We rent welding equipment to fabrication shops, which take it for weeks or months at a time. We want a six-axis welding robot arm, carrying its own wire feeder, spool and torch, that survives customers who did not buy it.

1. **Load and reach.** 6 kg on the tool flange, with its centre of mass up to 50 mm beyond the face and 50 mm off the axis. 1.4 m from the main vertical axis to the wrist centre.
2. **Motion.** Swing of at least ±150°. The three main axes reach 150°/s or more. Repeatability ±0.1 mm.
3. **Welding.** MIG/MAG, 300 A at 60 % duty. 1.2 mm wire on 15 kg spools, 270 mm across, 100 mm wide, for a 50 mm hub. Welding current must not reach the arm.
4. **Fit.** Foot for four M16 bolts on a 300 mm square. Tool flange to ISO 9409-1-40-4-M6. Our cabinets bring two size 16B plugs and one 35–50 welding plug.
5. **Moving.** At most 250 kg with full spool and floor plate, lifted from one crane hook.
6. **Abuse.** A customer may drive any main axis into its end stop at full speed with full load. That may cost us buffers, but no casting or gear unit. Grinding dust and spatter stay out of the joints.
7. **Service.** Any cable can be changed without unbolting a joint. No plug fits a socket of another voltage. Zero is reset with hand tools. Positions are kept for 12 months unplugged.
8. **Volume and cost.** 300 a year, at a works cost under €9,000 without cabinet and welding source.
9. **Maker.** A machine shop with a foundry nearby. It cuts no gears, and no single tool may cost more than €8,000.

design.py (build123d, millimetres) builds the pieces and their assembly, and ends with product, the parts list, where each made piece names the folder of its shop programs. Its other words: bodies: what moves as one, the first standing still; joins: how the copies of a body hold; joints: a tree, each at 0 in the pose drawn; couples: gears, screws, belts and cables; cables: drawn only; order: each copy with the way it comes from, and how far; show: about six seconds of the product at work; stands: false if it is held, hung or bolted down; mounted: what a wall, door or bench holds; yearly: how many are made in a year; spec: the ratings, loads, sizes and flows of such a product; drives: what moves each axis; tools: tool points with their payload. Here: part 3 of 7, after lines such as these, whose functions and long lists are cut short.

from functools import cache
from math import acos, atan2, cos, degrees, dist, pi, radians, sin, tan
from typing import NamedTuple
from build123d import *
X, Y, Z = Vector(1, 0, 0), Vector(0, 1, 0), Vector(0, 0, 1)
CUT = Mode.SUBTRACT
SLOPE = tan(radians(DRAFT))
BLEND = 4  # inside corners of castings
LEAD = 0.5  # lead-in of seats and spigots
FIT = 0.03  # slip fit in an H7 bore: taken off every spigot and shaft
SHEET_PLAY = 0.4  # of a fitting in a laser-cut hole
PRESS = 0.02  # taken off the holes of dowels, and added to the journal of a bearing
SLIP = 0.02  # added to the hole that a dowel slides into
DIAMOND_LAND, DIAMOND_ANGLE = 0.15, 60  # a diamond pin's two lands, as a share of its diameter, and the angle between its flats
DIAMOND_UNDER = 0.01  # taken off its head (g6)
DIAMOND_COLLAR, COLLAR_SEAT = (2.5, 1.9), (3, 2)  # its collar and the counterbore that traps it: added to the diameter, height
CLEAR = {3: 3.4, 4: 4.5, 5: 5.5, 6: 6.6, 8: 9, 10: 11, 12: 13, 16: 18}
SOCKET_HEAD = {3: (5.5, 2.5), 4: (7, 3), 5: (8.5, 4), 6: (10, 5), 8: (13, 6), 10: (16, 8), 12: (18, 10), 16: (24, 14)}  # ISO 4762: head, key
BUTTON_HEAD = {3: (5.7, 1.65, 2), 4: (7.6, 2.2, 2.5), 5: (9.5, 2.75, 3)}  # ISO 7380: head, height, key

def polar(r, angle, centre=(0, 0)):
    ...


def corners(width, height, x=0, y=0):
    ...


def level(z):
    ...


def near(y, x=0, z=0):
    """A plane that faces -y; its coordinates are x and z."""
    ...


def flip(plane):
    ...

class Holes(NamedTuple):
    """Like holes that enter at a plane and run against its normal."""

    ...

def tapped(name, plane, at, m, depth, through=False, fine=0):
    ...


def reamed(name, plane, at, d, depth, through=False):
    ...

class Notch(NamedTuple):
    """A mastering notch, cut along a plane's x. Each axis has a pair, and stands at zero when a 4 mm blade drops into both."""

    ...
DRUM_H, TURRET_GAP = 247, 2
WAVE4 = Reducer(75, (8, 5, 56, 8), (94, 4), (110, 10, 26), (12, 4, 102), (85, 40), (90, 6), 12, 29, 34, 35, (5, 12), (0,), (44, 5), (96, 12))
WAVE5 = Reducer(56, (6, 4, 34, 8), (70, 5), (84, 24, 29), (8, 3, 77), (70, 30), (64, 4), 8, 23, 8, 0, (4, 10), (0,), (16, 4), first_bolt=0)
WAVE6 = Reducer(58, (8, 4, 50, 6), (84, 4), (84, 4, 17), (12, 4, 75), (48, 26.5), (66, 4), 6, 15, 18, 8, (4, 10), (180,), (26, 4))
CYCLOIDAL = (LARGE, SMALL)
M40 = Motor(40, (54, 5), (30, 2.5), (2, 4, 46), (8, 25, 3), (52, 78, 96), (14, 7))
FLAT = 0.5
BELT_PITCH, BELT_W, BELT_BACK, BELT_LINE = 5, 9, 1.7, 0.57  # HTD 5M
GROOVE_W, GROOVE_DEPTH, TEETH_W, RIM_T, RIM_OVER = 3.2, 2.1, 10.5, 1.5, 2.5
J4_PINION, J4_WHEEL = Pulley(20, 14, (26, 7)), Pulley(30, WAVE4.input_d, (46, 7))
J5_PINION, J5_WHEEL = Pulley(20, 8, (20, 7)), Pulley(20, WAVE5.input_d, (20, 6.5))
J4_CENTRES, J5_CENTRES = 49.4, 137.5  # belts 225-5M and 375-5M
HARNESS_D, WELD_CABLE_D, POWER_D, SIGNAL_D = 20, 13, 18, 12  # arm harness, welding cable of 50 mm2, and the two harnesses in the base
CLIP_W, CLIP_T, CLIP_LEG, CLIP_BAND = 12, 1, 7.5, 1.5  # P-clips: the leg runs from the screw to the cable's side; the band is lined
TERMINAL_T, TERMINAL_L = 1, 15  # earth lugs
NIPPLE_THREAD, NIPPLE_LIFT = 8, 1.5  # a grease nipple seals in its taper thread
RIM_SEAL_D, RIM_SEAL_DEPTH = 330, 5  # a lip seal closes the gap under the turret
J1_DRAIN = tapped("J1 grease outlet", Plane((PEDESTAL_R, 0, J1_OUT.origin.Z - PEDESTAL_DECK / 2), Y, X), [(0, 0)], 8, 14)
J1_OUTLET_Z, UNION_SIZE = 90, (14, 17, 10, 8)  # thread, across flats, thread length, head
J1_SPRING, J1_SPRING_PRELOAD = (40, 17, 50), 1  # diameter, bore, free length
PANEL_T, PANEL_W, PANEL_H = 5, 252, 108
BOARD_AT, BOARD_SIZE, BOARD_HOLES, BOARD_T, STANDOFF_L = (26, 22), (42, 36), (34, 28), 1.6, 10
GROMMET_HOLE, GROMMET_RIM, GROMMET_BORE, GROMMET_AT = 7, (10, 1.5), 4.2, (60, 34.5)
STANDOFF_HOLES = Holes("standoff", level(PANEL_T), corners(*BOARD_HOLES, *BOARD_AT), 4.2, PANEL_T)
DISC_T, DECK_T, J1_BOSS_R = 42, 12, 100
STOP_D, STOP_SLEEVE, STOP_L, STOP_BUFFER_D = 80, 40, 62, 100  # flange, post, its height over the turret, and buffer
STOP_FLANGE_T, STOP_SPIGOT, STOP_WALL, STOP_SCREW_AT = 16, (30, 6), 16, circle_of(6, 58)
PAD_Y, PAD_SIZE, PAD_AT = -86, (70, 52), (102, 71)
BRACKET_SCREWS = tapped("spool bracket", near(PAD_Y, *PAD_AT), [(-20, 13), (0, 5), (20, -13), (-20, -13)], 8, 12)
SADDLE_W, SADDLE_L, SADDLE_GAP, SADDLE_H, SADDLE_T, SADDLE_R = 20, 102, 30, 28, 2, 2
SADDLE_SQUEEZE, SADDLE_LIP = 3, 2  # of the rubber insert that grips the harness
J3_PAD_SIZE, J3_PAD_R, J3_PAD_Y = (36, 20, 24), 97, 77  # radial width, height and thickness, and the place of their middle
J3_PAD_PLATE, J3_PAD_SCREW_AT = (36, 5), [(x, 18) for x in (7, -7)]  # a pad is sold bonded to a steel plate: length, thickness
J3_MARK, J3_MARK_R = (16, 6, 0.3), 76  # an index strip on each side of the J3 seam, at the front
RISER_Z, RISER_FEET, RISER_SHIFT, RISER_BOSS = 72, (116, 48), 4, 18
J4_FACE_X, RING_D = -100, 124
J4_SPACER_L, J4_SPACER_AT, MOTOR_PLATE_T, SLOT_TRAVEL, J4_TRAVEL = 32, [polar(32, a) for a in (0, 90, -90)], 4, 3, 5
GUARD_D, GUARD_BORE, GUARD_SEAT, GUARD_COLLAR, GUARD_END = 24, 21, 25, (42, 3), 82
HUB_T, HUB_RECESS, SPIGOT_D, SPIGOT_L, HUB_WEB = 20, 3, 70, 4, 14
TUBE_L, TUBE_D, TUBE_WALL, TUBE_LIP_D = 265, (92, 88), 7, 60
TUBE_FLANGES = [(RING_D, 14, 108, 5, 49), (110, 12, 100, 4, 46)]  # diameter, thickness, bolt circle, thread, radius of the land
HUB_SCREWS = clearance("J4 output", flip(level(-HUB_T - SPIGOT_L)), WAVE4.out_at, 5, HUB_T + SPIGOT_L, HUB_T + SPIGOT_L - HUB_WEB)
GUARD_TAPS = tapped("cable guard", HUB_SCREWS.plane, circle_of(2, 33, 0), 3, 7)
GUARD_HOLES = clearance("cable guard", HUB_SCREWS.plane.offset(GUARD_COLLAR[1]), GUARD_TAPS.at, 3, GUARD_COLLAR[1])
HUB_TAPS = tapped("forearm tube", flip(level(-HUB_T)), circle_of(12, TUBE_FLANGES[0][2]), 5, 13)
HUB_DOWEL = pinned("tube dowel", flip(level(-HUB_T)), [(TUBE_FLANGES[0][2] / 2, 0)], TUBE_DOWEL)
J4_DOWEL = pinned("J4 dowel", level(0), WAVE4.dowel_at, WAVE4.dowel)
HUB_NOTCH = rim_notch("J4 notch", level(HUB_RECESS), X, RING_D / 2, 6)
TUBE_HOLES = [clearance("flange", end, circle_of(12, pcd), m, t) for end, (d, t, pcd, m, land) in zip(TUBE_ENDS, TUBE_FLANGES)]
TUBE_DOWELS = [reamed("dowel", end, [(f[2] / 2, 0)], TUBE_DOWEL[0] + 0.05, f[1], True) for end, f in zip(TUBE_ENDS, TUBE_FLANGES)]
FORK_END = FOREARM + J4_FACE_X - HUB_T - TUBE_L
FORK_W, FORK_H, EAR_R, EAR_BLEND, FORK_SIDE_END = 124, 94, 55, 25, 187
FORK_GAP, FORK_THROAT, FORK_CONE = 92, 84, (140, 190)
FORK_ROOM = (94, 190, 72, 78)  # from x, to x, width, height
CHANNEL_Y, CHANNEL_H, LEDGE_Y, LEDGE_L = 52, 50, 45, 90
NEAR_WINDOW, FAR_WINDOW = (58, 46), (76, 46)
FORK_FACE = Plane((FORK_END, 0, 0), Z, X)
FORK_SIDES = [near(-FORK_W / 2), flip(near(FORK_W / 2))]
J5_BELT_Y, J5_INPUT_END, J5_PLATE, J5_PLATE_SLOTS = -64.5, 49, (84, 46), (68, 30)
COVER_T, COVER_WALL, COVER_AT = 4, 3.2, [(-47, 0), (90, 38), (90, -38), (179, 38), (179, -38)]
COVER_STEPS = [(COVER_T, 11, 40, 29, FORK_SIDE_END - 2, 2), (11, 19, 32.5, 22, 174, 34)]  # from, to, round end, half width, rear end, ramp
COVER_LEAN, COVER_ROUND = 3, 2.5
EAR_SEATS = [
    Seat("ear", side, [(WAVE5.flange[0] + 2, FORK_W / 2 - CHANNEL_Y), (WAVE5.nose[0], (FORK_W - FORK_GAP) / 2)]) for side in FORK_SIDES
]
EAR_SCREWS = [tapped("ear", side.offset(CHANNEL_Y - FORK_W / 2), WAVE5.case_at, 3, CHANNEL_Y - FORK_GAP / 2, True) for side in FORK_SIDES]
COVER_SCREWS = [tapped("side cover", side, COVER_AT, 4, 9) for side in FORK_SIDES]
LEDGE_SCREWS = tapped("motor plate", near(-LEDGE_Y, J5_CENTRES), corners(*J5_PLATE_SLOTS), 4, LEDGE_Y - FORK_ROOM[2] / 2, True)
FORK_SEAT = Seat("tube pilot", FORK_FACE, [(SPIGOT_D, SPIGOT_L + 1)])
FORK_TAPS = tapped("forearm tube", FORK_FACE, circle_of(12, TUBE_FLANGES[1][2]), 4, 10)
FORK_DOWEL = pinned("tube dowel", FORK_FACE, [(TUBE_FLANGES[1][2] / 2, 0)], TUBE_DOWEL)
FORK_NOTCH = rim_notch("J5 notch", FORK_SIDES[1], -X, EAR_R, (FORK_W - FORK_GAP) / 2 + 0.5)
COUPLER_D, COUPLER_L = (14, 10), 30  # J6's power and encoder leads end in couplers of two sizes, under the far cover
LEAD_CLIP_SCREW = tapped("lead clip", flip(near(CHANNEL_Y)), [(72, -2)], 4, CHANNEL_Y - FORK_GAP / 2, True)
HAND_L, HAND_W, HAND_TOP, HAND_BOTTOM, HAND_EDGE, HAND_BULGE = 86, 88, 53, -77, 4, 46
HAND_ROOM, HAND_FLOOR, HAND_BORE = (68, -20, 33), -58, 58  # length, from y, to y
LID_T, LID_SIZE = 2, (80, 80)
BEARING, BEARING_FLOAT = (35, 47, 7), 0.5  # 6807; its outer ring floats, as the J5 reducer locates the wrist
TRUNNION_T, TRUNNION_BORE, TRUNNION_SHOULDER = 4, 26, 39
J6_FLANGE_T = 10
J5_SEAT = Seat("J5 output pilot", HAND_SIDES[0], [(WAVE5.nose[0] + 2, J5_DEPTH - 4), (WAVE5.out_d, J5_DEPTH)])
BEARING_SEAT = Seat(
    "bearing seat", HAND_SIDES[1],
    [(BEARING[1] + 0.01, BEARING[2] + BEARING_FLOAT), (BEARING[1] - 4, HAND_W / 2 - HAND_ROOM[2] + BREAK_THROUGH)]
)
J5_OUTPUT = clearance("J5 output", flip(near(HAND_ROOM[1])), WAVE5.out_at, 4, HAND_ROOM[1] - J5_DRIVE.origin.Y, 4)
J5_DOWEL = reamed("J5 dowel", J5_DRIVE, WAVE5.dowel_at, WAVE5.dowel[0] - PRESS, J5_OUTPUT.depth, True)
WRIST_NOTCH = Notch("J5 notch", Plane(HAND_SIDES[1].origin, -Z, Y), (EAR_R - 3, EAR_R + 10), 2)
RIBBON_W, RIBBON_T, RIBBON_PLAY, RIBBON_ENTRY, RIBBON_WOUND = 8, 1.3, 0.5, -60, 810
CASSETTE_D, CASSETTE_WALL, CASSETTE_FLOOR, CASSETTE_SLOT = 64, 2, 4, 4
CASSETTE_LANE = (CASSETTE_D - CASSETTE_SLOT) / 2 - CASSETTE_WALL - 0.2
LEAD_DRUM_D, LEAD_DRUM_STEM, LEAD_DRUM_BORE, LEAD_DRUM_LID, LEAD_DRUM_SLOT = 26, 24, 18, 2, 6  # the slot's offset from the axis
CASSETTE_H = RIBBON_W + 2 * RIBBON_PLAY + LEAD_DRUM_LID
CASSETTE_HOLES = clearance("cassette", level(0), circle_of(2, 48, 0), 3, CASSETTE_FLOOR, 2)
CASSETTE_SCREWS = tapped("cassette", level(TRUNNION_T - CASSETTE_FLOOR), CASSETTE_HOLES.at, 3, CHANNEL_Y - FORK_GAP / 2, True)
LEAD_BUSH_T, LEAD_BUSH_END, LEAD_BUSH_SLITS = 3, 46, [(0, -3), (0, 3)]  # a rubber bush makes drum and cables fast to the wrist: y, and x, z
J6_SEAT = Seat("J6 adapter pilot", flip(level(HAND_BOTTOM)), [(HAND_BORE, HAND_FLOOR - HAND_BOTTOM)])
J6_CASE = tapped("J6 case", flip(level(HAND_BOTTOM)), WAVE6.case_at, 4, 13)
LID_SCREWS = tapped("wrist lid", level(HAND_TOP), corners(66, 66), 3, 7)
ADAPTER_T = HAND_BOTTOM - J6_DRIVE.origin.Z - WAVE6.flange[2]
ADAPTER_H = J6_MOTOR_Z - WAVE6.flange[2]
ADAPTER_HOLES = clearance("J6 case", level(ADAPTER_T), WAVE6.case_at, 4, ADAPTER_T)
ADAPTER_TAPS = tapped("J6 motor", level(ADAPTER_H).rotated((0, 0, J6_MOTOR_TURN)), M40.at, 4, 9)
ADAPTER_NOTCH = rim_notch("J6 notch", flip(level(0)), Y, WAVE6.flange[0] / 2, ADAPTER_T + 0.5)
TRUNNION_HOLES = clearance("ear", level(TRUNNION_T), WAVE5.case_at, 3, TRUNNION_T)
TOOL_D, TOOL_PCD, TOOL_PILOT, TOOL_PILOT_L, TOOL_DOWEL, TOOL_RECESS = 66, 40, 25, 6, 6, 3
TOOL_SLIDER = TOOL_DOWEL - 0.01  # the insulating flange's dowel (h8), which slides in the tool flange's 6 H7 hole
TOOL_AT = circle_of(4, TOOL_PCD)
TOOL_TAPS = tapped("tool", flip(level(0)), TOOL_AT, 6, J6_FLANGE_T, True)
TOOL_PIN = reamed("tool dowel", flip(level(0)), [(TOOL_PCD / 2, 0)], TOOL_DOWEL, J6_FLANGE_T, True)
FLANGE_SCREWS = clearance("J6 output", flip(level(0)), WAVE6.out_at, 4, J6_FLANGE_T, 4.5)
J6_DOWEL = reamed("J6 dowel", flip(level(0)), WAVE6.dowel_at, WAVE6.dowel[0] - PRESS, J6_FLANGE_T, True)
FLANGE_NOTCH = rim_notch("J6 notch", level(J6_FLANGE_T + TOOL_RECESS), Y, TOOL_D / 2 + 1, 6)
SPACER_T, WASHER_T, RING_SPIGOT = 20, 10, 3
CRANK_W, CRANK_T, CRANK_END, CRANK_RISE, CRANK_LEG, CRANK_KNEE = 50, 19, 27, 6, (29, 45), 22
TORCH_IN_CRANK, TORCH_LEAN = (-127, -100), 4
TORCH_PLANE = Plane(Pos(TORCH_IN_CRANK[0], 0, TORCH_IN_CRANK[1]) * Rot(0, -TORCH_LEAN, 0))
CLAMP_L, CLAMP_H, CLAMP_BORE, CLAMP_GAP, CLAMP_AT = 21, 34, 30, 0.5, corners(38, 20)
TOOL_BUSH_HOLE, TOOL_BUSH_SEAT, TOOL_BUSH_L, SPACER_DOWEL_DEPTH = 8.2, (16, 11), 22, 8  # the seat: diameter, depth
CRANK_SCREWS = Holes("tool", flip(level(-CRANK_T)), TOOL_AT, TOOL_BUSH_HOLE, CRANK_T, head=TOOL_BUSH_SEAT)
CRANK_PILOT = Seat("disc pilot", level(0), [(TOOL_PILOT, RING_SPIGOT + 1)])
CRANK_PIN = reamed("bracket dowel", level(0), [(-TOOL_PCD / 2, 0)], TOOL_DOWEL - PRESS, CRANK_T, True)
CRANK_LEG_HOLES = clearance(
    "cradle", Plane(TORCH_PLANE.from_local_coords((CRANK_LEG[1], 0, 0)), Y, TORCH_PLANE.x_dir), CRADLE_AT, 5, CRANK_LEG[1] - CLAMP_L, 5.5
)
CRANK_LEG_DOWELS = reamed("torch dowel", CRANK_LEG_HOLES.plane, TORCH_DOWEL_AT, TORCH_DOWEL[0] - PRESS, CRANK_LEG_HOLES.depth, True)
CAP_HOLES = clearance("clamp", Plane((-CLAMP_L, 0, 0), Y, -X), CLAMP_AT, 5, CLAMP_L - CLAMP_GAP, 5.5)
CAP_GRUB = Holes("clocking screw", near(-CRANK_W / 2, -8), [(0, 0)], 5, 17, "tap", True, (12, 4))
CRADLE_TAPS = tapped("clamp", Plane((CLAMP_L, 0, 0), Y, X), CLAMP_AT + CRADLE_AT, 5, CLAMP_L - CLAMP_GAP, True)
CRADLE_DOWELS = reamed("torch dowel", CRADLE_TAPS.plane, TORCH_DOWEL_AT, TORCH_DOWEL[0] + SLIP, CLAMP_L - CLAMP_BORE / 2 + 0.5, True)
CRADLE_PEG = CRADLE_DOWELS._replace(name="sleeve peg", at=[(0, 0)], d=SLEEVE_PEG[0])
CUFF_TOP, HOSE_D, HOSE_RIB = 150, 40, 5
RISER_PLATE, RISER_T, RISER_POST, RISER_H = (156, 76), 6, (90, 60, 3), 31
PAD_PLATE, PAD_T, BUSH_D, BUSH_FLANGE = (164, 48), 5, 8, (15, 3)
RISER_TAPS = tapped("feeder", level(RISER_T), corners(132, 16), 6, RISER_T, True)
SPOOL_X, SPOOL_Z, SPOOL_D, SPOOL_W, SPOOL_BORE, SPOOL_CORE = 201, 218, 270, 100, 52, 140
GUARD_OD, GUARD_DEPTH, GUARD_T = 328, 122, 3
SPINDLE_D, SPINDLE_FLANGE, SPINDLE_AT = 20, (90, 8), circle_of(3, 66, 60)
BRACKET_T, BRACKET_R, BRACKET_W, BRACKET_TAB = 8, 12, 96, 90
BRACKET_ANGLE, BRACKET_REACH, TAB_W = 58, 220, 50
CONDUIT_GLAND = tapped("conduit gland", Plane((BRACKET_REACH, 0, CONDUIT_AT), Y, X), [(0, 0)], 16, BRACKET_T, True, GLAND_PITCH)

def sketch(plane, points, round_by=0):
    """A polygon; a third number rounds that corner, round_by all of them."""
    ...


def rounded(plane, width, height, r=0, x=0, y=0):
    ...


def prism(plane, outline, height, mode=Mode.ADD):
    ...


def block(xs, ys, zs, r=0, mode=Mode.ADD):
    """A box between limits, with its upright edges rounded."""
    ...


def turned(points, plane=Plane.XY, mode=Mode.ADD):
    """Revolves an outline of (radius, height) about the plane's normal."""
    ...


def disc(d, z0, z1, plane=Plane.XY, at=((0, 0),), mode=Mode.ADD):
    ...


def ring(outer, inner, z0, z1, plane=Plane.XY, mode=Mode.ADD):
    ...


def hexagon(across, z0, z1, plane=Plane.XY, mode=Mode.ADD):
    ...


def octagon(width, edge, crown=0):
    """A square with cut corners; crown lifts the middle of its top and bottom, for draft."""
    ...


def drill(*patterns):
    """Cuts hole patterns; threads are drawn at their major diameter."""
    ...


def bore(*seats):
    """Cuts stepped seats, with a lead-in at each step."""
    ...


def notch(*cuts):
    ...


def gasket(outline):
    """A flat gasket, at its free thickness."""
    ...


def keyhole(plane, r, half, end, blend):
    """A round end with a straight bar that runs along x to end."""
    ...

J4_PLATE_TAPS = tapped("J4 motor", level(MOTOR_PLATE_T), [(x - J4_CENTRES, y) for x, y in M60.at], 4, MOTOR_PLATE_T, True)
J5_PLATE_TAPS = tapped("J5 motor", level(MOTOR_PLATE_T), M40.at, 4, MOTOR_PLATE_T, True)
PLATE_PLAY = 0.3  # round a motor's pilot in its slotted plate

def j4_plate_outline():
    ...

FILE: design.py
def make_j4_motor_plate():
    with BuildPart() as plate:
        extrude(j4_plate_outline(), MOTOR_PLATE_T)
        drill(J4_PLATE_TAPS)
    return plate.part


def j5_plate_outline():
    with BuildSketch() as outline:
        RectangleRounded(*J5_PLATE, 6)
        Circle((M40.pilot[0] + PLATE_PLAY) / 2, mode=CUT)
        with Locations(*corners(*J5_PLATE_SLOTS)):
            SlotCenterToCenter(SLOT_TRAVEL, CLEAR[4], mode=CUT)
    return outline.sketch


def make_j5_motor_plate():
    with BuildPart() as plate:
        extrude(j5_plate_outline(), MOTOR_PLATE_T)
        drill(J5_PLATE_TAPS)
    return plate.part


def pulley_profile(p):
    r, hub, top = p.d / 2, p.hub[0] / 2, RIM_T + TEETH_W
    outside = [
        (hub - LEAD, -p.hub[1]), (hub, LEAD - p.hub[1]), (hub, 0), (r + RIM_OVER, 0), (r + RIM_OVER, RIM_T), (r, RIM_T), (r, top - LEAD),
        (r - LEAD, top)
    ]
    return [*outside, (p.bore / 2 + 0.3, top), (p.bore / 2, top - 0.3), (p.bore / 2, 0.3 - p.hub[1]), (p.bore / 2 + 0.3, -p.hub[1])]


def pulley(p):
    """A 5M timing pulley with one flange; its partner has the flange on the other side."""
    with BuildPart() as wheel:
        turned(pulley_profile(p))
        with BuildSketch(level(RIM_T)):
            with PolarLocations(p.d / 2 - GROOVE_DEPTH + GROOVE_W / 2 + 2, p.teeth):
                SlotCenterToCenter(4, GROOVE_W)
        extrude(amount=TEETH_W, mode=CUT)
        drill(p.set_screw)
    return wheel.part


def make_j4_motor_pulley():
    return pulley(J4_PINION)


def make_j4_reducer_pulley():
    return pulley(J4_WHEEL)


def make_j5_motor_pulley():
    return pulley(J5_PINION)


def make_j5_reducer_pulley():
    return pulley(J5_WHEEL)


# ================================================================ forearm
def forearm_hub_profile():
    r, spigot, end, recess = RING_D / 2, (SPIGOT_D - 2 * FIT) / 2, -HUB_T - SPIGOT_L, WAVE4.out_d / 2
    outside = [
        (spigot - LEAD, end), (spigot, end + LEAD), (spigot, -HUB_T), (r - LEAD, -HUB_T), (r, LEAD - HUB_T), (r, HUB_RECESS - LEAD),
        (r - LEAD, HUB_RECESS)
    ]
    inside = [
        (recess + LEAD, HUB_RECESS), (recess, HUB_RECESS - LEAD), (recess, 0), (GUARD_SEAT / 2, 0), (GUARD_SEAT / 2, end + LEAD),
        (GUARD_SEAT / 2 + LEAD, end)
    ]
    return outside + inside


def make_forearm_hub():
    with BuildPart() as hub:
        turned(forearm_hub_profile())
        notch(HUB_NOTCH)
        drill(HUB_SCREWS, GUARD_TAPS, HUB_TAPS, HUB_DOWEL, J4_DOWEL)
    return hub.part


def cable_guard_profile():
    end, seat, r = -HUB_T - SPIGOT_L, (GUARD_SEAT - 0.1) / 2, GUARD_D / 2
    top = end - GUARD_COLLAR[1]
    outside = [
        (GUARD_COLLAR[0] / 2, top), (GUARD_COLLAR[0] / 2, end), (seat, end), (seat, -4), (r, -2), (r, GUARD_END - 0.3), (r - 0.3, GUARD_END)
    ]
    return [*outside, (GUARD_BORE / 2, GUARD_END), (GUARD_BORE / 2, top + 1), (GUARD_BORE / 2 + 1, top)]


def make_cable_guard():
    with BuildPart() as guard:
        turned(cable_guard_profile())
        drill(GUARD_HOLES)
    return guard.part


def tube_waist():
    """The as-cast outside between the two flanges."""
    (_, t0, _, _, land0), (_, t1, _, _, land1) = TUBE_FLANGES
    return [(land0, t0 + 4), (TUBE_D[0] / 2, t0 + 9), (TUBE_D[1] / 2, TUBE_L - t1 - 8), (land1, TUBE_L - t1 - 4)]


def tube_room():
    lip, r0, r1 = TUBE_LIP_D / 2, TUBE_D[0] / 2 - TUBE_WALL, TUBE_D[1] / 2 - TUBE_WALL
    return [(lip, 12), (r0, 24), (r1, TUBE_L - 20), (lip, TUBE_L - 10)]


def make_forearm_tube():
    (d0, t0, _, _, land0), (d1, t1, _, _, land1) = TUBE_FLANGES
    spigot, recess, end = (SPIGOT_D - FIT) / 2, SPIGOT_D / 2, TUBE_L + SPIGOT_L
    rear = [
        (TUBE_LIP_D / 2, SPIGOT_L + 4), (recess, SPIGOT_L + 4), (recess, LEAD), (recess + LEAD, 0), (d0 / 2 - LEAD, 0), (d0 / 2, LEAD),
        (d0 / 2, t0 - LEAD), (d0 / 2 - LEAD, t0), (land0, t0)
    ]
    front = [
        (land1, TUBE_L - t1), (d1 / 2 - LEAD, TUBE_L - t1), (d1 / 2, TUBE_L - t1 + LEAD), (d1 / 2, TUBE_L - LEAD), (d1 / 2 - LEAD, TUBE_L),
        (spigot, TUBE_L), (spigot, end - LEAD), (spigot - LEAD, end), (TUBE_LIP_D / 2, end)
    ]
    with BuildPart() as tube:
        turned([*rear, *tube_waist(), *front, *tube_room()[::-1]])
        drill(*TUBE_HOLES, *TUBE_DOWELS)
    return tube.part


@cache
def wrist_fork_skin():
    crown, r = FORK_W / 2 * SLOPE, TUBE_FLANGES[1][0] / 2
    with BuildPart() as skin:
        loft(
            [
                keyhole(near(y), EAR_R + c, FORK_H / 2 + c, FORK_SIDE_END + 1 + 4 * c, EAR_BLEND - c)
                for y, c in ((-FORK_W / 2, 0), (0, crown), (FORK_W / 2, 0))
            ],
            ruled=True
        )
        turned([(0, FORK_CONE[0]), (FORK_H / 2 - 2, FORK_CONE[0]), (r, FORK_CONE[1]), (r, FORK_END), (0, FORK_END)], Plane((0, 0, 0), Z, X))
    return skin.part


@cache
def wrist_fork_room():
    """The gap between the ears, and the motor's room with its windows."""
    x0, x1, width, height = FORK_ROOM
    with BuildPart() as room:
        block((-EAR_R - 30, FORK_THROAT), (-FORK_GAP / 2, FORK_GAP / 2), (-EAR_R - 20, EAR_R + 20), 8)
        prism(near(0), rounded(near(width / 2), x1 - x0, height, 8, (x0 + x1) / 2), width)
        fillet([e for e in room.edges(Select.LAST) if abs(e.center().Y) > width / 2 - 0.1], BLEND - 1)
        disc(TUBE_LIP_D, x1 - FORK_END - 1, 0, FORK_FACE)
        prism(near(0), rounded(near(-width / 2 + 1), *NEAR_WINDOW, 5, J5_CENTRES), (FORK_W - width) / 2 + 1)
        prism(near(0), rounded(near(FORK_W / 2), *FAR_WINDOW, 8, J5_CENTRES), (FORK_W - width) / 2 + 1)
    return room.part


def fork_channel(side):
    """Belt way on the near side, cable way on the far side."""
    return rounded(side, J5_CENTRES + LEDGE_L / 2, CHANNEL_H, 6.5, (J5_CENTRES + LEDGE_L / 2) / 2)


def fork_ledge():
    return rounded(FORK_SIDES[0], LEDGE_L, CHANNEL_H, 6.5, J5_CENTRES)


def make_wrist_fork():
    with BuildPart() as fork:
        add(wrist_fork_skin())
        add(wrist_fork_room(), mode=CUT)
        for side in FORK_SIDES:
            prism(side, fork_channel(side), CHANNEL_Y - FORK_W / 2, CUT)
        prism(FORK_SIDES[0], fork_ledge(), LEDGE_Y - FORK_W / 2, CUT)
        bore(*EAR_SEATS, FORK_SEAT)
        notch(FORK_NOTCH)
        drill(*EAR_SCREWS, *COVER_SCREWS, LEDGE_SCREWS, FORK_TAPS, FORK_DOWEL, LEAD_CLIP_SCREW)
    return fork.part


COVER_HOLES = Holes("cover", level(COVER_T), COVER_AT, CLEAR[4], COVER_T, head=(8.5, 1))


def cover_steps(wall):
    """The two raised steps of a side cover, or with a wall the room under them."""
    with BuildPart() as steps:
        for k, (z0, z1, r, half, end, ramp) in enumerate(COVER_STEPS):
            low = 0 if wall and not k else z0 - wall
            loft(
                [
                    keyhole(level(z), r - wall - lean, half - wall - lean, end - wall - back, 12 + wall + lean)
                    for z, lean, back in ((low, 0, 0), (z1 - wall, COVER_LEAN, ramp))
                ],
                ruled=True
            )
    return steps.part


@cache
def side_cover_skin():
    with BuildPart() as skin:
        loft(
            [
                keyhole(level(z), EAR_R - lean, FORK_H / 2 - lean, FORK_SIDE_END - lean, EAR_BLEND + lean)
                for z, lean in ((0, 0), (COVER_T - 1, 0.2), (COVER_T, 1.2))
            ],
            ruled=True
        )
        add(cover_steps(0))
        flats = [
            skin.faces().filter_by(Plane.XY).filter_by_position(Axis.Z, z - 0.1, z + 0.1)[0]
            for z in (COVER_T, *(step[1] for step in COVER_STEPS))
        ]
        fillet([e for f in flats[1:] for e in f.outer_wire().edges()], COVER_ROUND)
    return skin.part


@cache
def make_side_cover():
    with BuildPart() as cover:
        add(side_cover_skin())
        add(cover_steps(COVER_WALL), mode=CUT)
        drill(COVER_HOLES)
    return cover.part


def side_gasket_outline():
    with BuildSketch() as outline:
        add(keyhole(Plane.XY, EAR_R, FORK_H / 2, FORK_SIDE_END, EAR_BLEND))
        add(keyhole(Plane.XY, COVER_STEPS[0][2], CHANNEL_H / 2 + 1, FORK_SIDE_END - 4.5, 12), mode=CUT)
        with Locations(*COVER_AT):
            Circle(CLEAR[4] / 2, mode=CUT)
    return outline.sketch


@cache
def make_side_gasket():
    return gasket(side_gasket_outline())


# ================================================================ wrist
@cache
def wrist_body_skin():
    a, b, crown = HAND_L / 2, HAND_W / 2, (HAND_W / 2 - HAND_EDGE) * SLOPE
    half = [(a - HAND_EDGE, -b), (a, HAND_EDGE - b), (a + crown, 0), (a, b - HAND_EDGE), (a - HAND_EDGE, b)]
    with BuildPart() as skin:
        prism(Plane.XY, sketch(level(HAND_BOTTOM), half + [(-x, -y) for x, y in half]), HAND_TOP - HAND_BOTTOM)
        turned([(0, -b), (HAND_BULGE, -b), (HAND_BULGE + b * SLOPE, 0), (HAND_BULGE, b), (0, b)], near(0))
    return skin.part


@cache
def wrist_body_room():
    with BuildPart() as room:
        block((-HAND_ROOM[0] / 2, HAND_ROOM[0] / 2), HAND_ROOM[1:], (HAND_FLOOR, HAND_TOP), 14)
        fillet(room.edges().group_by(Axis.Z)[0], BLEND - 1)
        disc(HAND_BORE, HAND_FLOOR, -WAVE5.nose[0] / 2 - 6)
    return room.part


def make_wrist_body():
    with BuildPart() as body:
        add(wrist_body_skin())
        add(wrist_body_room(), mode=CUT)
        bore(J5_SEAT, BEARING_SEAT, J6_SEAT)
        notch(WRIST_NOTCH)
        drill(J5_OUTPUT, J5_DOWEL, J6_CASE, LID_SCREWS)
    return body.part


def wrist_lid_outline():
    with BuildSketch() as outline:
        RectangleRounded(*LID_SIZE, 5)
        with Locations(*LID_SCREWS.at):
            Circle(CLEAR[3] / 2, mode=CUT)
    return outline.sketch


def make_wrist_lid():
    with BuildPart() as lid:
        extrude(wrist_lid_outline(), LID_T)
    return lid.part


def lid_gasket_outline():
    with BuildSketch() as outline:
        add(wrist_lid_outline())
        add(rounded(Plane.XY, HAND_ROOM[0], HAND_ROOM[2] - HAND_ROOM[1], 14, 0, sum(HAND_ROOM[1:]) / 2), mode=CUT)
    return outline.sketch


def make_lid_gasket():
    return gasket(lid_gasket_outline())


def trunnion_profile():
    r, pilot, journal, hole = WAVE5.flange[0] / 2, (WAVE5.nose[0] - FIT) / 2, (BEARING[0] + PRESS) / 2, TRUNNION_BORE / 2
    ear, face = FORK_GAP / 2 - CHANNEL_Y, HAND_W / 2 - CHANNEL_Y
    end = face - BEARING[2]
    outside = [
        (journal - LEAD, end), (journal, end + LEAD), (journal, face), (TRUNNION_SHOULDER / 2, face), (TRUNNION_SHOULDER / 2, ear),
        (pilot - LEAD, ear), (pilot, ear + LEAD), (pilot, 0), (r, 0), (r, TRUNNION_T - LEAD), (r - LEAD, TRUNNION_T)
    ]
    seat, floor = CASSETTE_D / 2, CASSETTE_SCREWS.plane.origin.Z
    inside = [(seat + LEAD, TRUNNION_T), (seat, TRUNNION_T - LEAD), (seat, floor), (hole + LEAD, floor), (hole, floor - LEAD)]
    return [*outside, *inside, (hole, end + 1), (hole + 1, end)]


def make_trunnion():
    with BuildPart() as trunnion:
        turned(trunnion_profile())
        drill(TRUNNION_HOLES, CASSETTE_SCREWS)
    return trunnion.part


def ribbon_slot(angle, offset, length, start=0):
    """A slot that leads the flat cables in at a tangent; it is open toward the cover, so that they are laid in with their plugs on."""
    top = level(CASSETTE_H).rotated((0, 0, -angle))
    return Notch("cable entry", Plane(top.from_local_coords((offset, 0)), -top.y_dir, Z), (start, length), CASSETTE_H - RIBBON_PLAY / 2)


DRUM_ENTRY_ANGLE = RIBBON_ENTRY - RIBBON_WOUND - 90
CASSETTE_ENTRY, DRUM_ENTRY = ribbon_slot(RIBBON_ENTRY, CASSETTE_LANE, 24), ribbon_slot(DRUM_ENTRY_ANGLE, LEAD_DRUM_SLOT, 34)
DRUM_ENTRY_BEVEL = ribbon_slot(DRUM_ENTRY_ANGLE + 45, LEAD_DRUM_D / 2 - 1, 10)  # breaks the edge that the cables turn round
# The wall ends bluntly on both sides of the entry
CASSETTE_RELIEFS = [
    slot._replace(name="wall's end")
    for slot in (ribbon_slot(RIBBON_ENTRY, CASSETTE_LANE + 3, 16, 8), ribbon_slot(RIBBON_ENTRY - 57, 0, 35, 28))
]


def lead_cassette_profile():
    r, room, hole, low = CASSETTE_D / 2 - 0.05, CASSETTE_D / 2 - CASSETTE_WALL, LEAD_DRUM_STEM / 2, -CASSETTE_FLOOR
    outside = [(r - LEAD, low), (r, low + LEAD), (r, CASSETTE_H - LEAD), (r - LEAD, CASSETTE_H)]
    return [*outside, (room + LEAD, CASSETTE_H), (room, CASSETTE_H - LEAD), (room, 0), (hole + LEAD, 0), (hole, -LEAD), (hole, low)]


def make_lead_cassette():
    """About the middle of its floor."""
    with BuildPart() as cassette:
        turned(lead_cassette_profile())
        notch(CASSETTE_ENTRY, *CASSETTE_RELIEFS)
        drill(CASSETTE_HOLES)
    return cassette.part


def lead_drum_profile():
    stem, hub, lid, hole = LEAD_DRUM_STEM / 2 - 0.15, LEAD_DRUM_D / 2, CASSETTE_D / 2 - CASSETTE_WALL - 0.5, LEAD_DRUM_BORE / 2
    end, under = HAND_ROOM[2] + LEAD_BUSH_T - CHANNEL_Y - TRUNNION_T, CASSETTE_H - LEAD_DRUM_LID
    outside = [
        (stem - LEAD, end), (stem, end + LEAD), (stem, RIBBON_PLAY), (hub, RIBBON_PLAY), (hub, under), (lid, under),
        (lid, CASSETTE_H - LEAD), (lid - LEAD, CASSETTE_H)
    ]
    return [*outside, (hole + LEAD, CASSETTE_H), (hole, CASSETTE_H - LEAD), (hole, end + 1), (hole + 1, end)]


def make_lead_drum():
    """About the middle of the cassette's floor; its lid keeps the turns in one plane."""
    with BuildPart() as drum:
        turned(lead_drum_profile())
        notch(DRUM_ENTRY, DRUM_ENTRY_BEVEL)
    return drum.part


def j6_adapter_profile():
    r, spigot, recess, pilot = WAVE6.flange[0] / 2, (HAND_BORE - FIT) / 2, WAVE6.spigot[0] / 2, M40.pilot[0] / 2
    depth = WAVE6.spigot[1] - WAVE6.flange[2] + 0.5
    outside = [
        (r - LEAD, 0), (r, LEAD), (r, ADAPTER_T - LEAD), (r - LEAD, ADAPTER_T), (spigot, ADAPTER_T), (spigot, ADAPTER_H - LEAD),
        (spigot - LEAD, ADAPTER_H)
    ]
    return [
        *outside, (pilot + LEAD, ADAPTER_H), (pilot, ADAPTER_H - LEAD), (pilot, depth), (recess, depth), (recess, LEAD), (recess + LEAD, 0)
    ]


def make_j6_adapter():
    with BuildPart() as adapter:
        turned(j6_adapter_profile())
        notch(ADAPTER_NOTCH)
        drill(ADAPTER_HOLES, ADAPTER_TAPS)
    return adapter.part

def tool_flange_profile():
    r, recess, pilot, top = TOOL_D / 2, WAVE6.out_d / 2, TOOL_PILOT / 2, J6_FLANGE_T + TOOL_RECESS
    outside = [(r - LEAD, 0), (r, LEAD), (r, top - LEAD), (r - LEAD, top)]
    return [
        *outside, (recess + LEAD, top), (recess, top - LEAD), (recess, J6_FLANGE_T), (8, J6_FLANGE_T), (8, TOOL_PILOT_L),
        (pilot, TOOL_PILOT_L), (pilot, LEAD), (pilot + LEAD, 0)
    ]


def make_tool_flange():
    with BuildPart() as flange:
        turned(tool_flange_profile())
        notch(FLANGE_NOTCH)
        drill(TOOL_TAPS, TOOL_PIN, FLANGE_SCREWS, J6_DOWEL)
    return flange.part


# ================================================================ torch mount, riser, spool bracket
def tool_ring_profile(t):
    r, spigot, pilot, top = TOOL_D / 2, (TOOL_PILOT - FIT) / 2, TOOL_PILOT / 2, t + RING_SPIGOT
    outside = [(r - LEAD, 0), (r, LEAD), (r, t - LEAD), (r - LEAD, t), (spigot, t), (spigot, top - LEAD), (spigot - LEAD, top)]
    return [*outside, (8, top), (8, RING_SPIGOT + 1), (pilot, RING_SPIGOT + 1), (pilot, LEAD), (pilot + LEAD, 0)]


SPACER_HOLES = [
    Holes("tool", level(SPACER_T), TOOL_AT, TOOL_BUSH_HOLE, SPACER_T),
    reamed("tool dowel", level(SPACER_T), TOOL_PIN.at, TOOL_SLIDER - PRESS, SPACER_DOWEL_DEPTH),
    reamed("bracket dowel", flip(level(0)), CRANK_PIN.at, TOOL_DOWEL + SLIP, SPACER_DOWEL_DEPTH),
]
DISC_HOLES = [
    Holes("tool", level(WASHER_T), TOOL_AT, TOOL_BUSH_HOLE, WASHER_T),
    reamed("bracket dowel", level(WASHER_T), CRANK_PIN.at, TOOL_DOWEL + 0.05, WASHER_T, True),
]


def make_torch_spacer():
    """The insulating flange; it repeats the tool flange's face further on."""
    with BuildPart() as spacer:
        turned(tool_ring_profile(SPACER_T))
        drill(*SPACER_HOLES)
    return spacer.part


def torch_disc_profile():
    """A spigot on each side centres the bracket on the spacer."""
    r, spigot = TOOL_D / 2, (TOOL_PILOT - FIT) / 2
    lower = [(8, -RING_SPIGOT), (spigot - LEAD, -RING_SPIGOT), (spigot, LEAD - RING_SPIGOT), (spigot, 0), (r - LEAD, 0), (r, LEAD)]
    return lower + [(x, WASHER_T - z) for x, z in lower[::-1]]


def make_torch_disc():
    with BuildPart() as spacer:
        turned(torch_disc_profile())
        drill(*DISC_HOLES)
    return spacer.part


def torch_bracket_outline(plane):
    def leg(x, z):
        p = TORCH_PLANE.from_local_coords((x, 0, z))
        return (p.X, p.Z)

    def leg_at(x, height):
        return leg(x, (height - leg(x, 0)[1]) / cos(radians(TORCH_LEAN)))

    outer, inner = CRANK_LEG
    points = [
        (CRANK_END, 0), (-TOOL_D / 2 - 2, 0), leg_at(outer, CRANK_RISE), leg(outer, CLAMP_H / 2), leg(CLAMP_L, CLAMP_H / 2),
        leg(CLAMP_L, -CLAMP_H / 2), leg(inner, -CLAMP_H / 2), leg_at(inner, -CRANK_T), (CRANK_END, -CRANK_T)
    ]
    with BuildSketch(plane) as outline:
        Polygon(*points, align=None)
        for k, radius in ((1, 40), (2, CRANK_KNEE), (3, 6.5), (7, 10)):
            fillet([v for v in outline.vertices() if dist((v.X, v.Y), points[k]) < 0.01], radius)
    return outline.sketch


def make_torch_bracket():
    with BuildPart() as bracket:
        prism(near(0), torch_bracket_outline(near(CRANK_W / 2)), CRANK_W)
        bore(CRANK_PILOT)
        drill(CRANK_SCREWS, CRANK_PIN, CRANK_LEG_HOLES, CRANK_LEG_DOWELS)
    return bracket.part


def clamp_outline(side, plane=Plane.XY):
    """One half of the split torch clamp: side is -1 for the cap, 1 for the cradle."""
    with BuildSketch(plane) as outline:
        with Locations((side * (CLAMP_L + CLAMP_GAP) / 2, 0)):
            Rectangle(CLAMP_L - CLAMP_GAP, CRANK_W)
        Circle(CLAMP_BORE / 2, mode=CUT)
    return outline.sketch


def make_torch_cap():
    with BuildPart() as cap:
        extrude(clamp_outline(-1), CLAMP_H / 2, both=True)
        drill(CAP_HOLES, CAP_GRUB)
    return cap.part


def make_torch_cradle():
    with BuildPart() as cradle:
        extrude(clamp_outline(1), CLAMP_H / 2, both=True)
        drill(CRADLE_TAPS, CRADLE_DOWELS, CRADLE_PEG)
    return cradle.part


def riser_outline(holes, d, vent=0):
    with BuildSketch() as outline:
        RectangleRounded(*RISER_PLATE, 4)
        with Locations(*holes):
            Circle(d / 2, mode=CUT)
        if vent:
            Circle(vent / 2, mode=CUT)
    return outline.sketch


def riser_foot_outline():
    return riser_outline(corners(*RISER_FEET), CLEAR[6], 10)


def riser_top_outline():
    """Its large holes pass the key for the foot's screws."""
    return riser_outline(corners(*RISER_FEET, 2 * RISER_SHIFT), 11)


def feeder_pad_outline():
    with BuildSketch() as outline:
        RectangleRounded(*PAD_PLATE, 4)
        with Locations(*RISER_TAPS.at):
            Circle((BUSH_D + SHEET_PLAY) / 2, mode=CUT)
    return outline.sketch


def make_riser_foot():
    with BuildPart() as plate:
        extrude(riser_foot_outline(), RISER_T)
    return plate.part


def make_riser_post():
    w, h, wall = RISER_POST
    with BuildPart() as post:
        with BuildSketch():
            RectangleRounded(w, h, 2 * wall)
            RectangleRounded(w - 2 * wall, h - 2 * wall, wall, mode=CUT)
        extrude(amount=RISER_H)
    return post.part


def make_riser_top():
    with BuildPart() as plate:
        extrude(riser_top_outline(), RISER_T)
        drill(RISER_TAPS)
    return plate.part


def make_feeder_pad():
    with BuildPart() as pad:
        extrude(feeder_pad_outline(), PAD_T)
    return pad.part


def spool_bracket_outline(end):
    """The flat of the bracket, about the spindle; x runs along its upper arm, to end."""

    def turn(x, z):
        return polar(dist((x, z), (SPOOL_X, SPOOL_Z)), degrees(atan2(z - SPOOL_Z, x - SPOOL_X)) - BRACKET_ANGLE)

    half, tab, neck, low = BRACKET_W / 2, TAB_W / 2, GUARD_OD / 2, DISC_T + 3
    foot = [turn(PAD_AT[0] - 44, low + 50), turn(PAD_AT[0] - 44, low), turn(PAD_AT[0] + 42, low)]
    with BuildSketch() as outline:
        Polygon((end, tab), (neck, tab), (0, half), *foot, (0, -half), (neck, -tab), (end, -tab), align=None)
        fillet([v for v in outline.vertices() if v.X < end - 1], 6)
        with Locations(*[turn(PAD_AT[0] + x, PAD_AT[1] + z) for x, z in BRACKET_SCREWS.at], *SPINDLE_AT):
            Circle(CLEAR[8] / 2, mode=CUT)
    return outline.sketch


def make_spool_bracket():
    t, r, root = BRACKET_T, BRACKET_R, BRACKET_REACH - BRACKET_T - BRACKET_R
    with BuildPart() as bracket:
        extrude(spool_bracket_outline(root), t)
        with BuildSketch(Plane.XZ):
            with BuildLine():
                RadiusArc((root, 0), (BRACKET_REACH, t + r), -t - r)
                Polyline((BRACKET_REACH, t + r), (BRACKET_REACH, BRACKET_TAB), (root + r, BRACKET_TAB), (root + r, t + r))
                RadiusArc((root + r, t + r), (root, t), r)
                Line((root, t), (root, 0))
            make_face()
        extrude(amount=TAB_W / 2, both=True)
        drill(CONDUIT_GLAND)
    return bracket.part


# ================================================================ bought: standard parts
@cache
def make_screw(standard, m, length):
    with BuildPart() as screw:
        r, tip = m / 2, min(0.12 * m, 0.6)
        shank_outline = [(0, -length), (r - tip, -length), (r, tip - length), (r, 0)]
        if standard == "ISO4762":
            (d, key), top = SOCKET_HEAD[m], m
            turned([*shank_outline, (d / 2, 0), (d / 2, 0.9 * m), (d / 2 - 0.09 * m, m), (0, m)])
        elif standard == "ISO7380":
            d, top, key = BUTTON_HEAD[m]
            turned([*shank_outline, (d / 2, 0), (d / 2, 0.15 * top), (0.45 * d, 0.4 * top), (0.2 * d, top), (0, top)])
        else:
            top, key = 0, m / 2
            turned([*shank_outline, (0, 0)])
        hexagon(key, top - (0.55 * top or 0.39 * length), top, mode=CUT)
    return screw.part


@cache
def make_washer(m):
    inner, outer, t = WASHERS[m]
    with BuildPart() as washer:
        ring(outer, inner, 0, t)
    return washer.part


WASHERS = {4: (4.3, 9, 0.8), 6: (6.4, 12, 1.6), 16: (17, 30, 3)}  # ISO 7089


@cache
def make_dowel(d, length):
    with BuildPart() as pin:
        turned([(0, 0), (d / 2 - 0.6, 0), (d / 2, 0.6), (d / 2, length - 0.6), (d / 2 - 0.6, length), (0, length)])
    return pin.part


@cache
def make_diamond_pin(d, length, shank):
    """A round shank, a collar, and a head on which four flats leave two lands: they bear along y and leave room along x."""
    r, head, collar, top = d / 2, (d - DIAMOND_UNDER) / 2, (d + DIAMOND_COLLAR[0]) / 2, shank + DIAMOND_COLLAR[1]
    land = DIAMOND_LAND * d / 2
    tip = d / 2 + land / tan(radians(DIAMOND_ANGLE / 2))
    waist = tip * tan(radians(DIAMOND_ANGLE / 2))
    with BuildPart() as pin:
        turned(
            [
                (0, 0), (r - 0.6, 0), (r, 0.6), (r, shank), (collar, shank), (collar, top), (head, top), (head, length - 0.6),
                (head - 0.6, length), (0, length)
            ]
        )
        with BuildSketch(level(top)):
            Circle(d)
            Polygon((waist, 0), (0, tip), (-waist, 0), (0, -tip), align=None, mode=CUT)
        extrude(amount=length - top, mode=CUT)
    return pin.part


@cache
def make_standoff():
    with BuildPart() as standoff:
        ring(STANDOFF_HOLES.d, 3, 0, STANDOFF_L)
    return standoff.part


def make_bearing_inner():
    with BuildPart() as inner:
        d, _, w = BEARING
        turned(
            [
                (d / 2, 0), (d / 2 + 2.2, 0), (d / 2 + 2.2, 2), (d / 2 + 3.8, 2), (d / 2 + 3.8, w - 2), (d / 2 + 2.2, w - 2),
                (d / 2 + 2.2, w), (d / 2, w)
            ]
        )
    return inner.part


def make_bearing_outer():
    with BuildPart() as outer:
        d, outside, w = BEARING
        lip, race = d / 2 + 2.23, d / 2 + 3.83
        turned(
            [
                (lip + 0.6, 0), (outside / 2, 0), (outside / 2, w), (lip + 0.6, w), (lip, w - 1.97), (race, w - 1.97), (race, 1.97),
                (lip, 1.97)
            ]
        )
    return outer.part


GLAND_SIZES = {32: (36, 21, 9), 20: (24, 14, 8), 16: (20, 10, 8), 12: (15, 7, 8)}  # across flats, bore, thread length
GLAND_NUT_T = 4


@cache
def make_gland(m):
    flats, hole, length = GLAND_SIZES[m]
    with BuildPart() as gland:
        disc(m, -length, 0)
        hexagon(flats, 0, 4)
        disc(flats - 3, 4, 7)
        hexagon(flats, 7, 7 + flats / 3)
        turned([(0, 7), (flats / 2 - 0.5, 7), (flats / 2 - 0.5, 7 + flats / 3), (hole / 2 + 1.5, 11 + flats / 3), (0, 11 + flats / 3)])
        disc(hole, -length, 40, mode=CUT)
    return gland.part


@cache
def make_gland_half(side):
    """One half of a split M32 gland, which is closed round the harness and then screwed in."""
    with BuildPart() as half:
        add(make_gland(32))
        split(bisect_by=Plane.YZ, keep=Keep.TOP if side > 0 else Keep.BOTTOM)
    return half.part


@cache
def make_j3_mark():
    """About the middle of its back, bent to the barrel; its index line runs along y."""
    length, width, t = J3_MARK
    with BuildPart() as mark:
        ring(2 * (J3_MARK_R + t), 2 * J3_MARK_R, -width / 2, width / 2, near(0, 0, -J3_MARK_R))
        block((-length / 2, length / 2), (-width / 2, width / 2), (-2, 2), 1, Mode.INTERSECT)
        block((-0.15, 0.15), (-width / 2, width / 2), (t - 0.1, t), mode=CUT)
    return mark.part


def make_grommet():
    (d, t), waist = GROMMET_RIM, GROMMET_HOLE + 0.2
    with BuildPart() as grommet:
        ring(d, GROMMET_BORE, -t, PANEL_T + t)
        ring(d, waist, 0, PANEL_T, mode=CUT)
    return grommet.part


@cache
def make_gland_nut(m=12):
    with BuildPart() as nut:
        hexagon(GLAND_SIZES[m][0], -GLAND_NUT_T, 0)
        disc(m, -GLAND_NUT_T, 0, mode=CUT)
    return nut.part


def clip_centre(d):
    return (0, -CLIP_LEG - d / 2, CLIP_BAND + d / 2)


@cache
def make_cable_clip(d, m=5, width=CLIP_W):
    """A P-clip about its screw; the cable runs along x."""
    loop, half = Plane(clip_centre(d), Y, X), width / 2
    with BuildPart() as clip:
        block((-half, half), (loop.origin.Y, m + 1), (0, 2 * CLIP_T))
        disc(d + 2 * CLIP_BAND - 0.2, -half, half, loop)
        disc(d, -half, half, loop, mode=CUT)
        disc(CLEAR[m], 0, 2 * CLIP_T, mode=CUT)
    return clip.part


@cache
def make_saddle_insert():
    """At its free height; its lips cover the saddle's edges."""
    half, lip = SADDLE_GAP / 2, SADDLE_W / 2 + SADDLE_LIP
    with BuildPart() as insert:
        block((-half, half), (-lip, lip), (0, SADDLE_H + SADDLE_SQUEEZE / 2))
        for s in (1, -1):
            block((-half - SADDLE_T, half + SADDLE_T), (s * SADDLE_W / 2, s * lip), (0, SADDLE_H + SADDLE_T))
        disc(HARNESS_D, -lip, lip, near(0, 0, SADDLE_H / 2), mode=CUT)
    return insert.part


def make_lead_bush():
    """In the wrist's coordinates."""
    axis = flip(near(0))
    with BuildPart() as bush:
        disc(BEARING_SEAT.steps[1][0] + 0.4, HAND_ROOM[2], HAND_ROOM[2] + LEAD_BUSH_T, axis)
        disc(LEAD_DRUM_BORE + 0.6, HAND_ROOM[2], LEAD_BUSH_END, axis)
        for at in LEAD_BUSH_SLITS:
            prism(axis, rounded(near(0), RIBBON_W, RIBBON_T, 0, *at), LEAD_BUSH_END, CUT)
    return bush.part


TIE_W, TIE_T, TIE_PITCH = 5, 1.3, (HARNESS_D + WELD_CABLE_D) / 2


@cache
def make_cable_tie():
    """Round the harness, which runs along z, and the welding cable beside it."""
    with BuildPart() as tie:
        for extra, mode in ((2 * TIE_T, Mode.ADD), (0, CUT)):
            with BuildSketch(level(-TIE_W / 2)) as outline:
                big, small = (HARNESS_D + extra) / 2, (WELD_CABLE_D + extra) / 2
                angle = degrees(acos((big - small) / TIE_PITCH))
                with BuildLine():
                    ThreePointArc(polar(big, angle), (-big, 0), polar(big, -angle))
                    Line(polar(big, -angle), polar(small, -angle, (TIE_PITCH, 0)))
                    ThreePointArc(polar(small, -angle, (TIE_PITCH, 0)), (TIE_PITCH + small, 0), polar(small, angle, (TIE_PITCH, 0)))
                    Line(polar(small, angle, (TIE_PITCH, 0)), polar(big, angle))
                make_face()
            extrude(outline.sketch, TIE_W, dir=Z, mode=mode)
        end = TIE_PITCH + WELD_CABLE_D / 2
        block((end + 0.5, end + 7), (-3, 3), (-4, 4), 1)
    return tie.part


def make_hose_tie():
    """Its tail hangs along x."""
    with BuildPart() as tie:
        ring(HOSE_D + 6, HOSE_D + 3, -6, 6)
        block((0, 48), (HOSE_D / 2 + 1.7, HOSE_D / 2 + 3), (-6, 6))
    return tie.part


@cache
def make_lead_coupler(lead, d, length):
    """A plug and its socket, mated, in the run of a lead."""
    r, end = d / 2, length / 2
    half = [(lead / 2, end), (lead / 2 + 1, end), (r - 1.5, 0.7 * end), (r - 1.5, 0.3 * end), (r, 0.3 * end)]
    with BuildPart() as coupler:
        turned(half + [(x, -z) for x, z in half[::-1]])
    return coupler.part


def make_ribbon_coupler(d):
    """A plug on a round lead, mated with its socket on a flat cable."""
    r, end = d / 2, COUPLER_L / 2
    half = [(0, end), (r - 0.5, end), (r - 0.5, 0.6 * end), (r, 0.5 * end)]
    with BuildPart() as coupler:
        turned(half + [(x, -z) for x, z in half[::-1]])
    return coupler.part


@cache
def make_grease_nipple():
    """DIN 71412 A, about the foot of its hexagon."""
    with BuildPart() as nipple:
        head = [(2.9, 3), (2.3, 5), (2.3, 6), (3.25, 7.5), (3.25, 8.5), (1.5, 10.5), (0, 10.5)]
        turned([(0, -NIPPLE_THREAD), (3, -NIPPLE_THREAD), (3, 0), *head])
        hexagon(7, 0, 3)
    return nipple.part


GREASE_HOSE_D, GREASE_ELBOW = 6, (9, 16)  # the elbow's leg: its height over the wall, and its length
UNION_NOSE = 20
UNION_THREAD = tapped("outlet plug", level(UNION_SIZE[3]), [(0, 0)], 8, 12)


def make_grease_elbow():
    leg = Plane((0, 0, GREASE_ELBOW[0]), X, -Y)
    with BuildPart() as elbow:
        disc(J1_DRAIN.d, -NIPPLE_THREAD, 0)
        hexagon(12, 0, 4)
        block((-5, 5), (-5, 5), (4, GREASE_ELBOW[0] + 5), 2)
        disc(9, 0, GREASE_ELBOW[1], leg)
        disc(4, -NIPPLE_THREAD, GREASE_ELBOW[0] + 2.5, mode=CUT)
        disc(4, 0, GREASE_ELBOW[1], leg, mode=CUT)
    return elbow.part


def make_grease_union():
    m, flats, length, head = UNION_SIZE
    with BuildPart() as union:
        hexagon(flats, 0, head)
        disc(m, -length, 0)
        disc(10, -UNION_NOSE, 0)
        drill(UNION_THREAD)
        disc(4, -UNION_NOSE, 0, mode=CUT)
    return union.part


def make_rim_seal():
    """An axial lip seal, about the top of the drum; its lip is drawn as it lies on the turret."""
    r, low = RIM_SEAL_D / 2, -RIM_SEAL_DEPTH
    with BuildPart() as seal:
        turned([(r - 5, low), (r, low), (r, -0.5), (r - 2, -0.5), (r + 2, TURRET_GAP), (r, TURRET_GAP), (r - 5, -0.5)])
    return seal.part


@cache
def make_j1_stop_pad():
    """At its free length, about its middle."""
    d, hole, length = J1_SPRING
    with BuildPart() as spring:
        ring(d, hole, -length / 2, length / 2)
    return spring.part


@cache
def make_j3_stop_pad():
    (width, height, t), plate = J3_PAD_SIZE, J3_PAD_PLATE[1]
    with BuildPart() as pad:
        block((-width / 2, width / 2), (-height / 2, height / 2), (plate, plate + t), 2)
    return pad.part


@cache
def make_j3_pad_plate():
    (width, height, _), (length, t) = J3_PAD_SIZE, J3_PAD_PLATE
    with BuildPart() as plate:
        block((-width / 2, width / 2), (-height / 2, length - height / 2), (0, t), 2)
        disc(CLEAR[5], 0, t, at=J3_PAD_SCREW_AT, mode=CUT)
    return plate.part


@cache
def make_face_seal(bore_d, cord):
    with BuildPart() as o_ring:
        Torus((bore_d + cord) / 2, cord / 2)
    return o_ring.part


@cache
def make_insulating_bush(length):
    with BuildPart() as bush:
        ring(BUSH_FLANGE[0], WASHERS[6][0], 0, BUSH_FLANGE[1])
        ring(BUSH_D, WASHERS[6][0], -length, 0)
    return bush.part


@cache
def make_earth_lug():
    with BuildPart() as lug:
        disc(10, 0, TERMINAL_T)
        block((-TERMINAL_L, 0), (-2.5, 2.5), (0, TERMINAL_T))
        block((-TERMINAL_L, 7 - TERMINAL_L), (-2.5, 2.5), (0, 5))
        disc(5.3, 0, TERMINAL_T, mode=CUT)
    return lug.part


def make_buffer():
    with BuildPart() as buffer:
        ring(STOP_BUFFER_D, STOP_SLEEVE - 1, STOP_FLANGE_T + 1, STOP_L)
    return buffer.part


def belt(wheel, pinion, centres):
    """A 5M belt about its middle plane, the wheel at the origin; the teeth in mesh are left out."""
    big, small = wheel.d / 2, pinion.d / 2
    angle, span = degrees(acos((big - small) / centres)), (centres**2 - (big - small) ** 2) ** 0.5
    with BuildPart() as band:
        with BuildSketch():
            for extra, mode in ((BELT_BACK, Mode.ADD), (0.01, CUT)):
                a, b = big + extra, small + extra
                with BuildLine():
                    ThreePointArc(polar(a, angle), (-a, 0), polar(a, -angle))
                    Line(polar(a, -angle), polar(b, -angle, (centres, 0)))
                    ThreePointArc(polar(b, -angle, (centres, 0)), (centres + b, 0), polar(b, angle, (centres, 0)))
                    Line(polar(b, angle, (centres, 0)), polar(a, angle))
                make_face(mode=mode)
            teeth = [polar(s, angle - 90, polar(big - 0.4, angle)) for s in range(13, int(span) - 10, BELT_PITCH)]
            with Locations(*teeth, *[(x, -y) for x, y in teeth]):
                Circle(1.5)
        extrude(amount=BELT_W / 2, both=True)
    return band.part


def make_j4_belt():
    return belt(J4_WHEEL, J4_PINION, J4_CENTRES)


def make_j5_belt():
    return belt(J5_WHEEL, J5_PINION, J5_CENTRES)


# ================================================================ bought: servo motors
def motor_section(m, z):
    diagonal = m.bolts[2] / 2 - SOCKET_HEAD[m.bolts[1]][0] / 2 - 1
    return sketch(level(z), octagon(m.size, m.size - diagonal * 2**0.5))


def encoder_d(m):
    return round(0.66 * m.size)


def power_plug(m):
    """The outer face of the keyed power and brake plug: x, z."""
    return (m.size / 2 + m.plug[1], (m.ends[0] + m.ends[1]) / 2)


def encoder_plug(m):
    return (encoder_d(m) / 2 + 0.8 * m.plug[1], (m.ends[1] + m.ends[2]) / 2)


def plug(face, width, length, root):
    x, z = face
    block((root, x - 2), (-width / 2, width / 2), (z - length / 2, z + length / 2), 1)
    block((x - 2, x), (1.5 - width / 2, width / 2 - 1.5), (z - length / 2 + 1.5, z + length / 2 - 1.5))


@cache
def make_stator(m):
    d, t = m.shaft[0], m.flange[1]
    with BuildPart() as stator:
        block((-m.size / 2, m.size / 2), (-m.size / 2, m.size / 2), (0, t))
        disc(m.flange[0], 0, t, mode=Mode.INTERSECT)
        prism(Plane.XY, motor_section(m, t), m.ends[0] - t)
        turned(
            [
                (0, -m.pilot[1]), ((m.pilot[0] - FIT) / 2 - LEAD, -m.pilot[1]), ((m.pilot[0] - FIT) / 2, LEAD - m.pilot[1]),
                ((m.pilot[0] - FIT) / 2, 0), (0, 0)
            ]
        )
        disc(d + FIT, -m.pilot[1], m.ends[0], mode=CUT)
        disc(m.size / 2 + 1, t + 4, m.ends[0], mode=CUT)
        disc(CLEAR[m.bolts[1]], 0, t, at=m.at, mode=CUT)
    return stator.part


@cache
def make_brake(m):
    with BuildPart() as brake:
        prism(Plane.XY, motor_section(m, m.ends[0]), m.ends[1] - m.ends[0])
        plug(power_plug(m), m.plug[0], m.ends[1] - m.ends[0] - 6, m.size / 2 - 1)
        disc(m.shaft[0] + FIT, *m.ends[:2], mode=CUT)
        disc(0.7 * m.size + 1, m.ends[1] - 6.2, m.ends[1], mode=CUT)
    return brake.part


@cache
def make_encoder(m):
    r = encoder_d(m) / 2
    with BuildPart() as encoder:
        prism(Plane.XY, motor_section(m, m.ends[1]), 2)
        turned([(0, m.ends[1]), (r, m.ends[1]), (r, m.ends[2] - 2), (r - 2, m.ends[2]), (0, m.ends[2])])
        plug(encoder_plug(m), 0.8 * m.plug[0], m.ends[2] - m.ends[1] - 7, r - 4)
        disc(2 * r - 8, m.ends[1], m.ends[2] - 6, mode=CUT)
    return encoder.part


def shaft_end_thread(m):
    return tapped("shaft end", flip(level(-m.shaft[1])), [(0, 0)], m.shaft[2], 2.5 * m.shaft[2] + 1)


def key_outline(m, x):
    width, _, length = m.key
    with BuildSketch(Plane((x, 0, 2 + length / 2 - m.shaft[1]), Z, X)) as outline:
        SlotOverall(length, width)
    return outline.sketch


@cache
def make_rotor(m):
    """Shaft, magnet core, brake disc and code disc."""
    d, length, _ = m.shaft
    r = (d - FIT) / 2
    with BuildPart() as rotor:
        turned([(0, -length), (r - LEAD, -length), (r, LEAD - length), (r, m.ends[1] + 4), (0, m.ends[1] + 4)])
        disc(m.size / 2, m.flange[1] + 4.05, m.ends[0] - 0.05)
        disc(0.7 * m.size, m.ends[1] - 6, m.ends[1] - 3)
        disc(encoder_d(m) - 11, m.ends[1] + 4, m.ends[1] + 5)
        if m.key:
            extrude(key_outline(m, d / 2 - 3.5), 4, dir=X, mode=CUT)
        else:
            block((d / 2 - FLAT, d), (-d, d), (-length, -5), mode=CUT)
        drill(shaft_end_thread(m))
    return rotor.part


@cache
def make_key(m):
    with BuildPart() as key:
        extrude(key_outline(m, m.shaft[0] / 2 - 3.5), m.key[1], dir=X)
    return key.part


# ================================================================ bought: reducers
def bearing_heights(g):
    """Where the output bearings start: two angular-contact rings, or one crossed-roller ring."""
    front = g.nose[1] + g.seal[1]
    return [front, g.out_end - 2 - g.bearing_w] if g in CYCLOIDAL else [g.race[1] if g.race else front]


def bearing_d(g):
    return (g.race or g.seal)[0]


def output_threads(g):
    return tapped("output", flip(level(0)), g.out_at, g.out_bolts[1], g.out_bolts[3])


J4_SPACER_THREADS = tapped("spacer", level(WAVE4.spigot[1]), J4_SPACER_AT, 4, 8)
O_RING_CORD, O_RING_Z, LIP_BITE = 2, 8, 0.6
J4_SEAL_Z = 1  # the hollow input runs in a second lip seal, in the output, so that the cable way stays dry
